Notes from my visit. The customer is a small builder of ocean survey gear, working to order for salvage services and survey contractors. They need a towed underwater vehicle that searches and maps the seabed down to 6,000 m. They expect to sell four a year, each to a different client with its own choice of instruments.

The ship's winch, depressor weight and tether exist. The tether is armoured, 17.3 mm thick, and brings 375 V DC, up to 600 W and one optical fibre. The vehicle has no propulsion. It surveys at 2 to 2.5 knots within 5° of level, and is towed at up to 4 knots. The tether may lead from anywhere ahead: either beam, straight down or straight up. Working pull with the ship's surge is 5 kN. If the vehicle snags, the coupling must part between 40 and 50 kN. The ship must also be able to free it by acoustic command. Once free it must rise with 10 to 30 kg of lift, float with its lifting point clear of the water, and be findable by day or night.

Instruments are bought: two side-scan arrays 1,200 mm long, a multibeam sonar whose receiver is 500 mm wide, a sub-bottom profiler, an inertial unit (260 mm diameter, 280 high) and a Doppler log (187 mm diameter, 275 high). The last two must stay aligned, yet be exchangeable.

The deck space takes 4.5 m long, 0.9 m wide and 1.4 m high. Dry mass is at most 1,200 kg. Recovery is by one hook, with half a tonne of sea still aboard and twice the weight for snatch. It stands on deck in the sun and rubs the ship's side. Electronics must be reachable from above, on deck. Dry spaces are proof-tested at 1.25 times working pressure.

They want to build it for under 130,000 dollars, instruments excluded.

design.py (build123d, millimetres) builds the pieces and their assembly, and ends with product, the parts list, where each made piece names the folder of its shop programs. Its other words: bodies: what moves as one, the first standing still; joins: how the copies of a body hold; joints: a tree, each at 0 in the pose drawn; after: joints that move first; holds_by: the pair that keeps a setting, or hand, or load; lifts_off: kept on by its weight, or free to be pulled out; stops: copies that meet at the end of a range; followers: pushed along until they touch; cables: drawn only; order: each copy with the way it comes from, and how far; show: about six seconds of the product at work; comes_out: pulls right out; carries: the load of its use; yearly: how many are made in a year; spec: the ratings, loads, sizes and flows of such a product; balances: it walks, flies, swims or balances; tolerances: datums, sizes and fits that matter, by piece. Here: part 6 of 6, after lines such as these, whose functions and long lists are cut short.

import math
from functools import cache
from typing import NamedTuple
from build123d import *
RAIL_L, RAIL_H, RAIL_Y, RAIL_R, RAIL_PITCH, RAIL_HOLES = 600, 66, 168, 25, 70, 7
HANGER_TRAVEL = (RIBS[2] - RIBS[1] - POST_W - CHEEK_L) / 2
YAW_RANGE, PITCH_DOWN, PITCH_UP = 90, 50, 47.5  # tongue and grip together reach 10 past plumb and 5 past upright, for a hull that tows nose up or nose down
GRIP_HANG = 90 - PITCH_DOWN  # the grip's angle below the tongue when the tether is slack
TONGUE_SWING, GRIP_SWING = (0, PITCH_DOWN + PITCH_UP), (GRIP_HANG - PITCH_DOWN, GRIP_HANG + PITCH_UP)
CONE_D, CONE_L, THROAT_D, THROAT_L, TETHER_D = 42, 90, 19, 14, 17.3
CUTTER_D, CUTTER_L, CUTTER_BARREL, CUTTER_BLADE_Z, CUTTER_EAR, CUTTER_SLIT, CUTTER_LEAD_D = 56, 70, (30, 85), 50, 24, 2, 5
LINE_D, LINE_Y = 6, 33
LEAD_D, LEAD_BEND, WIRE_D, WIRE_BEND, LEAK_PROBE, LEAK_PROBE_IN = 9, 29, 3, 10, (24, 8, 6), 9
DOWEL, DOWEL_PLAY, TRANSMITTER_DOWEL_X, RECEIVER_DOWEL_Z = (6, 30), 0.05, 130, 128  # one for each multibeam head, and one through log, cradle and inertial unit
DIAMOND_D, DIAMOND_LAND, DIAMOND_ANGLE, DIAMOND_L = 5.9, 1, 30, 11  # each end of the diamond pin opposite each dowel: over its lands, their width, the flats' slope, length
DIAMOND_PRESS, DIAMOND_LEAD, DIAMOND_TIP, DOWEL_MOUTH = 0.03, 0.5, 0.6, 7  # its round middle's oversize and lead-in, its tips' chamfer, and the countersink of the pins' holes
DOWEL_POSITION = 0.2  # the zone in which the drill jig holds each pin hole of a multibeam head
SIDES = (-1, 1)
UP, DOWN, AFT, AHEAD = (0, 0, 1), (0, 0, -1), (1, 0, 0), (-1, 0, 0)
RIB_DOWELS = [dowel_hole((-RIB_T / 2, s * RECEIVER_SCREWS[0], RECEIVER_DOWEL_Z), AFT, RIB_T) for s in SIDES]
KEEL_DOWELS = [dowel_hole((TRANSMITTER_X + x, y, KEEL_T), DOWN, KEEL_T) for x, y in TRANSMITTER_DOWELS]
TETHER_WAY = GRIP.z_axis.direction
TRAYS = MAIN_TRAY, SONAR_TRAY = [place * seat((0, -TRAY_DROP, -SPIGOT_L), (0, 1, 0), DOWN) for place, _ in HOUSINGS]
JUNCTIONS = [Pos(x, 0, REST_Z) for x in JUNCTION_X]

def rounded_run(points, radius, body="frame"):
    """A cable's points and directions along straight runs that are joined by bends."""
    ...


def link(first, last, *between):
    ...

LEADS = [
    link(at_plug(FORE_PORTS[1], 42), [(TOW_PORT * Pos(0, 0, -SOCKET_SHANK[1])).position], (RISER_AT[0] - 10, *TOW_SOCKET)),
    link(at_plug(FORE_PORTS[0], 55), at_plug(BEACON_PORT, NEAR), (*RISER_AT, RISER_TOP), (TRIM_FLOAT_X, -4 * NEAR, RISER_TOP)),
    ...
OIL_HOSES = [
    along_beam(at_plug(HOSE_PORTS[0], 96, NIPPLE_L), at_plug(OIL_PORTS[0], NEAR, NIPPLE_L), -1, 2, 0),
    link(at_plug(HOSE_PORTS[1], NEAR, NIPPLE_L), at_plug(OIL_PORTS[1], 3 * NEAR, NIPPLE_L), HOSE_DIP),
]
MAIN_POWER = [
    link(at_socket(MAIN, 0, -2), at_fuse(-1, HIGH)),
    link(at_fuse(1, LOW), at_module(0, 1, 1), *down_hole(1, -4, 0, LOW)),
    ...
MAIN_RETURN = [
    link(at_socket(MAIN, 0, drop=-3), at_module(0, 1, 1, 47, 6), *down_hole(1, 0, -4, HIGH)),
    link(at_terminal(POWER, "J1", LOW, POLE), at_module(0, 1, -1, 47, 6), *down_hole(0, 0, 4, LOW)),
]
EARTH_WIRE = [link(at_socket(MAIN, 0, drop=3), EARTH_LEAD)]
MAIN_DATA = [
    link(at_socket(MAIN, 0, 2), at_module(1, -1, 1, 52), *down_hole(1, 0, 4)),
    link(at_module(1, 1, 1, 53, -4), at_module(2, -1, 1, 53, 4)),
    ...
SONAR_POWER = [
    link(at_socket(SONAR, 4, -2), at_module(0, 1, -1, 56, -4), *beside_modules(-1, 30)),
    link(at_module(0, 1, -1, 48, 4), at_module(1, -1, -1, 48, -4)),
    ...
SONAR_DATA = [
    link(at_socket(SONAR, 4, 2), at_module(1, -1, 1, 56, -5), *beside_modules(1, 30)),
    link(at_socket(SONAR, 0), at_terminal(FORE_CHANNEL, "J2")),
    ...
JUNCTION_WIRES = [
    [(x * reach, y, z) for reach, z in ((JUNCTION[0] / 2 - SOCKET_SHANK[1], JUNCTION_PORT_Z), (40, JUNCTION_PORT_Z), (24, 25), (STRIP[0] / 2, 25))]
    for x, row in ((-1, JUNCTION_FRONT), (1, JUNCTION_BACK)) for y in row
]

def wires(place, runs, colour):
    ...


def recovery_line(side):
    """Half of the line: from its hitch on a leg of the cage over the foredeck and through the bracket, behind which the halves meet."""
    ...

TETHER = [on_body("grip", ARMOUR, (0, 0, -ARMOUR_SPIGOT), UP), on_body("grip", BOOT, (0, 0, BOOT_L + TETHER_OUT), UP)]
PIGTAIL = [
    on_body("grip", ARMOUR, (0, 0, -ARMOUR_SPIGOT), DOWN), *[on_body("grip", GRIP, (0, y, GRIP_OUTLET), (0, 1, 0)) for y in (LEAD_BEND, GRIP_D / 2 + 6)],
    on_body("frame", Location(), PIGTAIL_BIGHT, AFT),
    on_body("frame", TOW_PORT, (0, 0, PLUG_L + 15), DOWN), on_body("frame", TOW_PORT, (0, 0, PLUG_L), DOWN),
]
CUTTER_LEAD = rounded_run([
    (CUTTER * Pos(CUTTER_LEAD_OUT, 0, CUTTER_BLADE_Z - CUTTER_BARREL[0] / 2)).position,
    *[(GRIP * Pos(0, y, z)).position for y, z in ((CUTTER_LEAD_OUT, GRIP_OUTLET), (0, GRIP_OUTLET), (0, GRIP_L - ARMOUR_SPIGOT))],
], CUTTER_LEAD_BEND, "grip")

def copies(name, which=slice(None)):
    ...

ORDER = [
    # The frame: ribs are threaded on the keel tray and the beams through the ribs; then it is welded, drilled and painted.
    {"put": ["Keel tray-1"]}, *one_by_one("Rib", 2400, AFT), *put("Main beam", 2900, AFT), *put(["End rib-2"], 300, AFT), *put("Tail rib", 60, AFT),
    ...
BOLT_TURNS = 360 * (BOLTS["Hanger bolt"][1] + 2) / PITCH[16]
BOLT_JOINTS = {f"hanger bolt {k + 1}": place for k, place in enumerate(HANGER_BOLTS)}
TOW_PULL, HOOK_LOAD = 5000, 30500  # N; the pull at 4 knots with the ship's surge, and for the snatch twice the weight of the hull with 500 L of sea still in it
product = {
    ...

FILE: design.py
    "stops": [
        *[{"joint": "tow yaw", "at": s * YAW_RANGE, "between": ["Tow link-1", "Fixed yoke-1"]} for s in SIDES],
        *[{"joint": "tow pitch", "at": end, "between": ["Tongue yoke-1", "Tow link-1"]} for end in TONGUE_SWING],
        *[{"joint": "grip swivel", "at": end, "between": ["Cable grip-1", "Tongue yoke-1"]} for end in GRIP_SWING],
        *[{"joint": "hanger", "at": s * HANGER_TRAVEL, "between": ["Hanger cheek-1", post]} for s, post in zip(SIDES, copies("Lift post")[::2])],
        *[{"joint": "bail", "at": s * 90, "between": ["Lift lug-1", pin]} for s, pin in zip(SIDES, copies("Stop pin"))],
    ],
    # Supply rails. There is no motor, brake or fan; the stop button and insulation monitor are on the ship and cut the tether's supply.
    #   375 V DC, 0.9 A in survey and 1.6 A at most by the converter's current limit, earth and one fibre: tether, tow socket, fore junction box, main housing; there the supply goes
    #     through its 3.15 A fuse to the DC converter, the earth to its own screw on the tray, and the fibre to the multiplexer.
    #   48 V, 6.5 A in survey and 11 A at most, DC converter to power board J1: J5 (4 A) by the sonar link to the profiler amplifier, sonar processor and both channel boards;
    #     J7 (4 A) to the multibeam processor, whose own leads serve its transmitter and receiver.
    #   24 V, 3 A, power board: J4 by the trunk and the fore junction box to the positioning beacon and the sound velocity probe;
    #     J6 by the aft junction box to the inertial unit, Doppler log, altimeter and depth gauge.
    #   12 V, 3 A, power board: J2 to the fibre multiplexer and network switch, J3 to the trigger board.
    # Signals: both processors and the inertial unit go by Ethernet to the switch, the altimeter and the sound velocity probe each to a serial port of their own on it;
    #   the Doppler log and the depth gauge go each on its own pair, through the aft junction box, straight to the inertial unit.
    #   The trigger board, whose host port J2 goes to the switch, gives every sonar its own ping line, and one time pulse to all: J3 to beacon and sonar housing,
    #   J4 to log, altimeter and inertial unit, J7 to the multibeam processor. The main housing's leak probe is on its J5, the sonar housing's on J3.
    #   Each side-scan array is on J2 of its channel board, the projectors on the amplifier, the hydrophones on the sonar processor.
    #   The three recovery beacons have their own cells, and the positioning beacon answers from its battery when the tether is lost.
    #   The beacon's release output fires the cable cutter from that battery: two cores of its lead, fore junction box, two contacts of the tow socket, pigtail, cutter's lead.
    # The converter's two returns are wires of their own; each other lead and wire is one line for all its cores; splices, the tether's broomed armour and the recovery line's hitches are left out
    "cables": [
        {"d": TETHER_D, "finish": "yellow plastic", "through": TETHER}, {"d": LEAD_D, "finish": "black rubber", "through": PIGTAIL}, {"d": CUTTER_LEAD_D, "finish": "black rubber", "through": CUTTER_LEAD},
        *[{"d": LEAD_D, "finish": "black rubber", "through": rounded_run(lead, LEAD_BEND)} for lead in LEADS],
        *[{"d": LEAD_D, "finish": "#c9a24b plastic", "through": rounded_run(hose, LEAD_BEND)} for hose in OIL_HOSES],
        *wires(MAIN_TRAY, MAIN_POWER, "red"), *wires(MAIN_TRAY, MAIN_RETURN, "black"), *wires(MAIN_TRAY, MAIN_DATA, "blue"), *wires(MAIN_TRAY, EARTH_WIRE, "green"),
        *wires(SONAR_TRAY, SONAR_POWER, "red"), *wires(SONAR_TRAY, SONAR_DATA, "blue"),
        *[wire for box in JUNCTIONS for wire in wires(box, JUNCTION_WIRES, "red")],
        {"d": LINE_D, "finish": "#f2c14e plastic", "through": rounded_run(link(*[recovery_line(s) for s in SIDES]), 3.5 * LINE_D)},
    ],
    "tolerances": {"Diamond pin": {"general": "ISO 2768-mK", "features": [
        {"at": [(DOWEL[0] + DIAMOND_PRESS) / 2, 0, DOWEL[1] / 2], "size": "h6"},
        *[{"at": [DIAMOND_D / 2, 0, z], "size": "h8"} for z in (DIAMOND_L / 2, DOWEL[1] - DIAMOND_L / 2)],
    ]}, **{name: {"general": "ISO 2768-mK", "features": [
        {"at": list(Vector(hole.at) + Vector(hole.along) * hole.depth / 2), "size": "H7", "position": DOWEL_POSITION} for hole in holes
    ]} for name, holes in (("Rib", RIB_DOWELS), ("Keel tray", KEEL_DOWELS))}},
    "order": ORDER,
    "balances": True,  # it swims, towed; on deck it stands on its skids
    "show": [
        {"move": {"tow pitch": 25, "grip swivel": 35, "tow yaw": -30, "bail": 90}, "seconds": 0.8}, {"move": {"tow pitch": 65, "grip swivel": GRIP_HANG, "tow yaw": YAW_RANGE}, "seconds": 1.1},
        {"move": {"tow pitch": TONGUE_SWING[1], "grip swivel": GRIP_SWING[1], "tow yaw": 0}, "seconds": 1.1},
        {"light": True, "seconds": 0.4}, {"move": {"tow pitch": 0, "grip swivel": 0, "tow yaw": 0, **dict.fromkeys(BOLT_JOINTS, BOLT_TURNS)}, "seconds": 0.9},
        {"move": {"hanger": -RAIL_PITCH}, "seconds": 0.8}, {"move": dict.fromkeys(BOLT_JOINTS, 0), "seconds": 0.7}, {"move": {"bail": 0}, "seconds": 0.8},
    ],
    "carries": [{"on": ["Lift lug-1"], "newtons": HOOK_LOAD, "way": list(UP)}],
    "spec": {
        "grams": 1050000,
        "volts": 375, "watts": 600, "ip": 68,  # only the two housings are dry, to 6,000 m; the body floods
        "loads": [{"on": "Armour socket-1", "newtons": TOW_PULL, "way": [round(v, 4) for v in TETHER_WAY]}],
    },
}
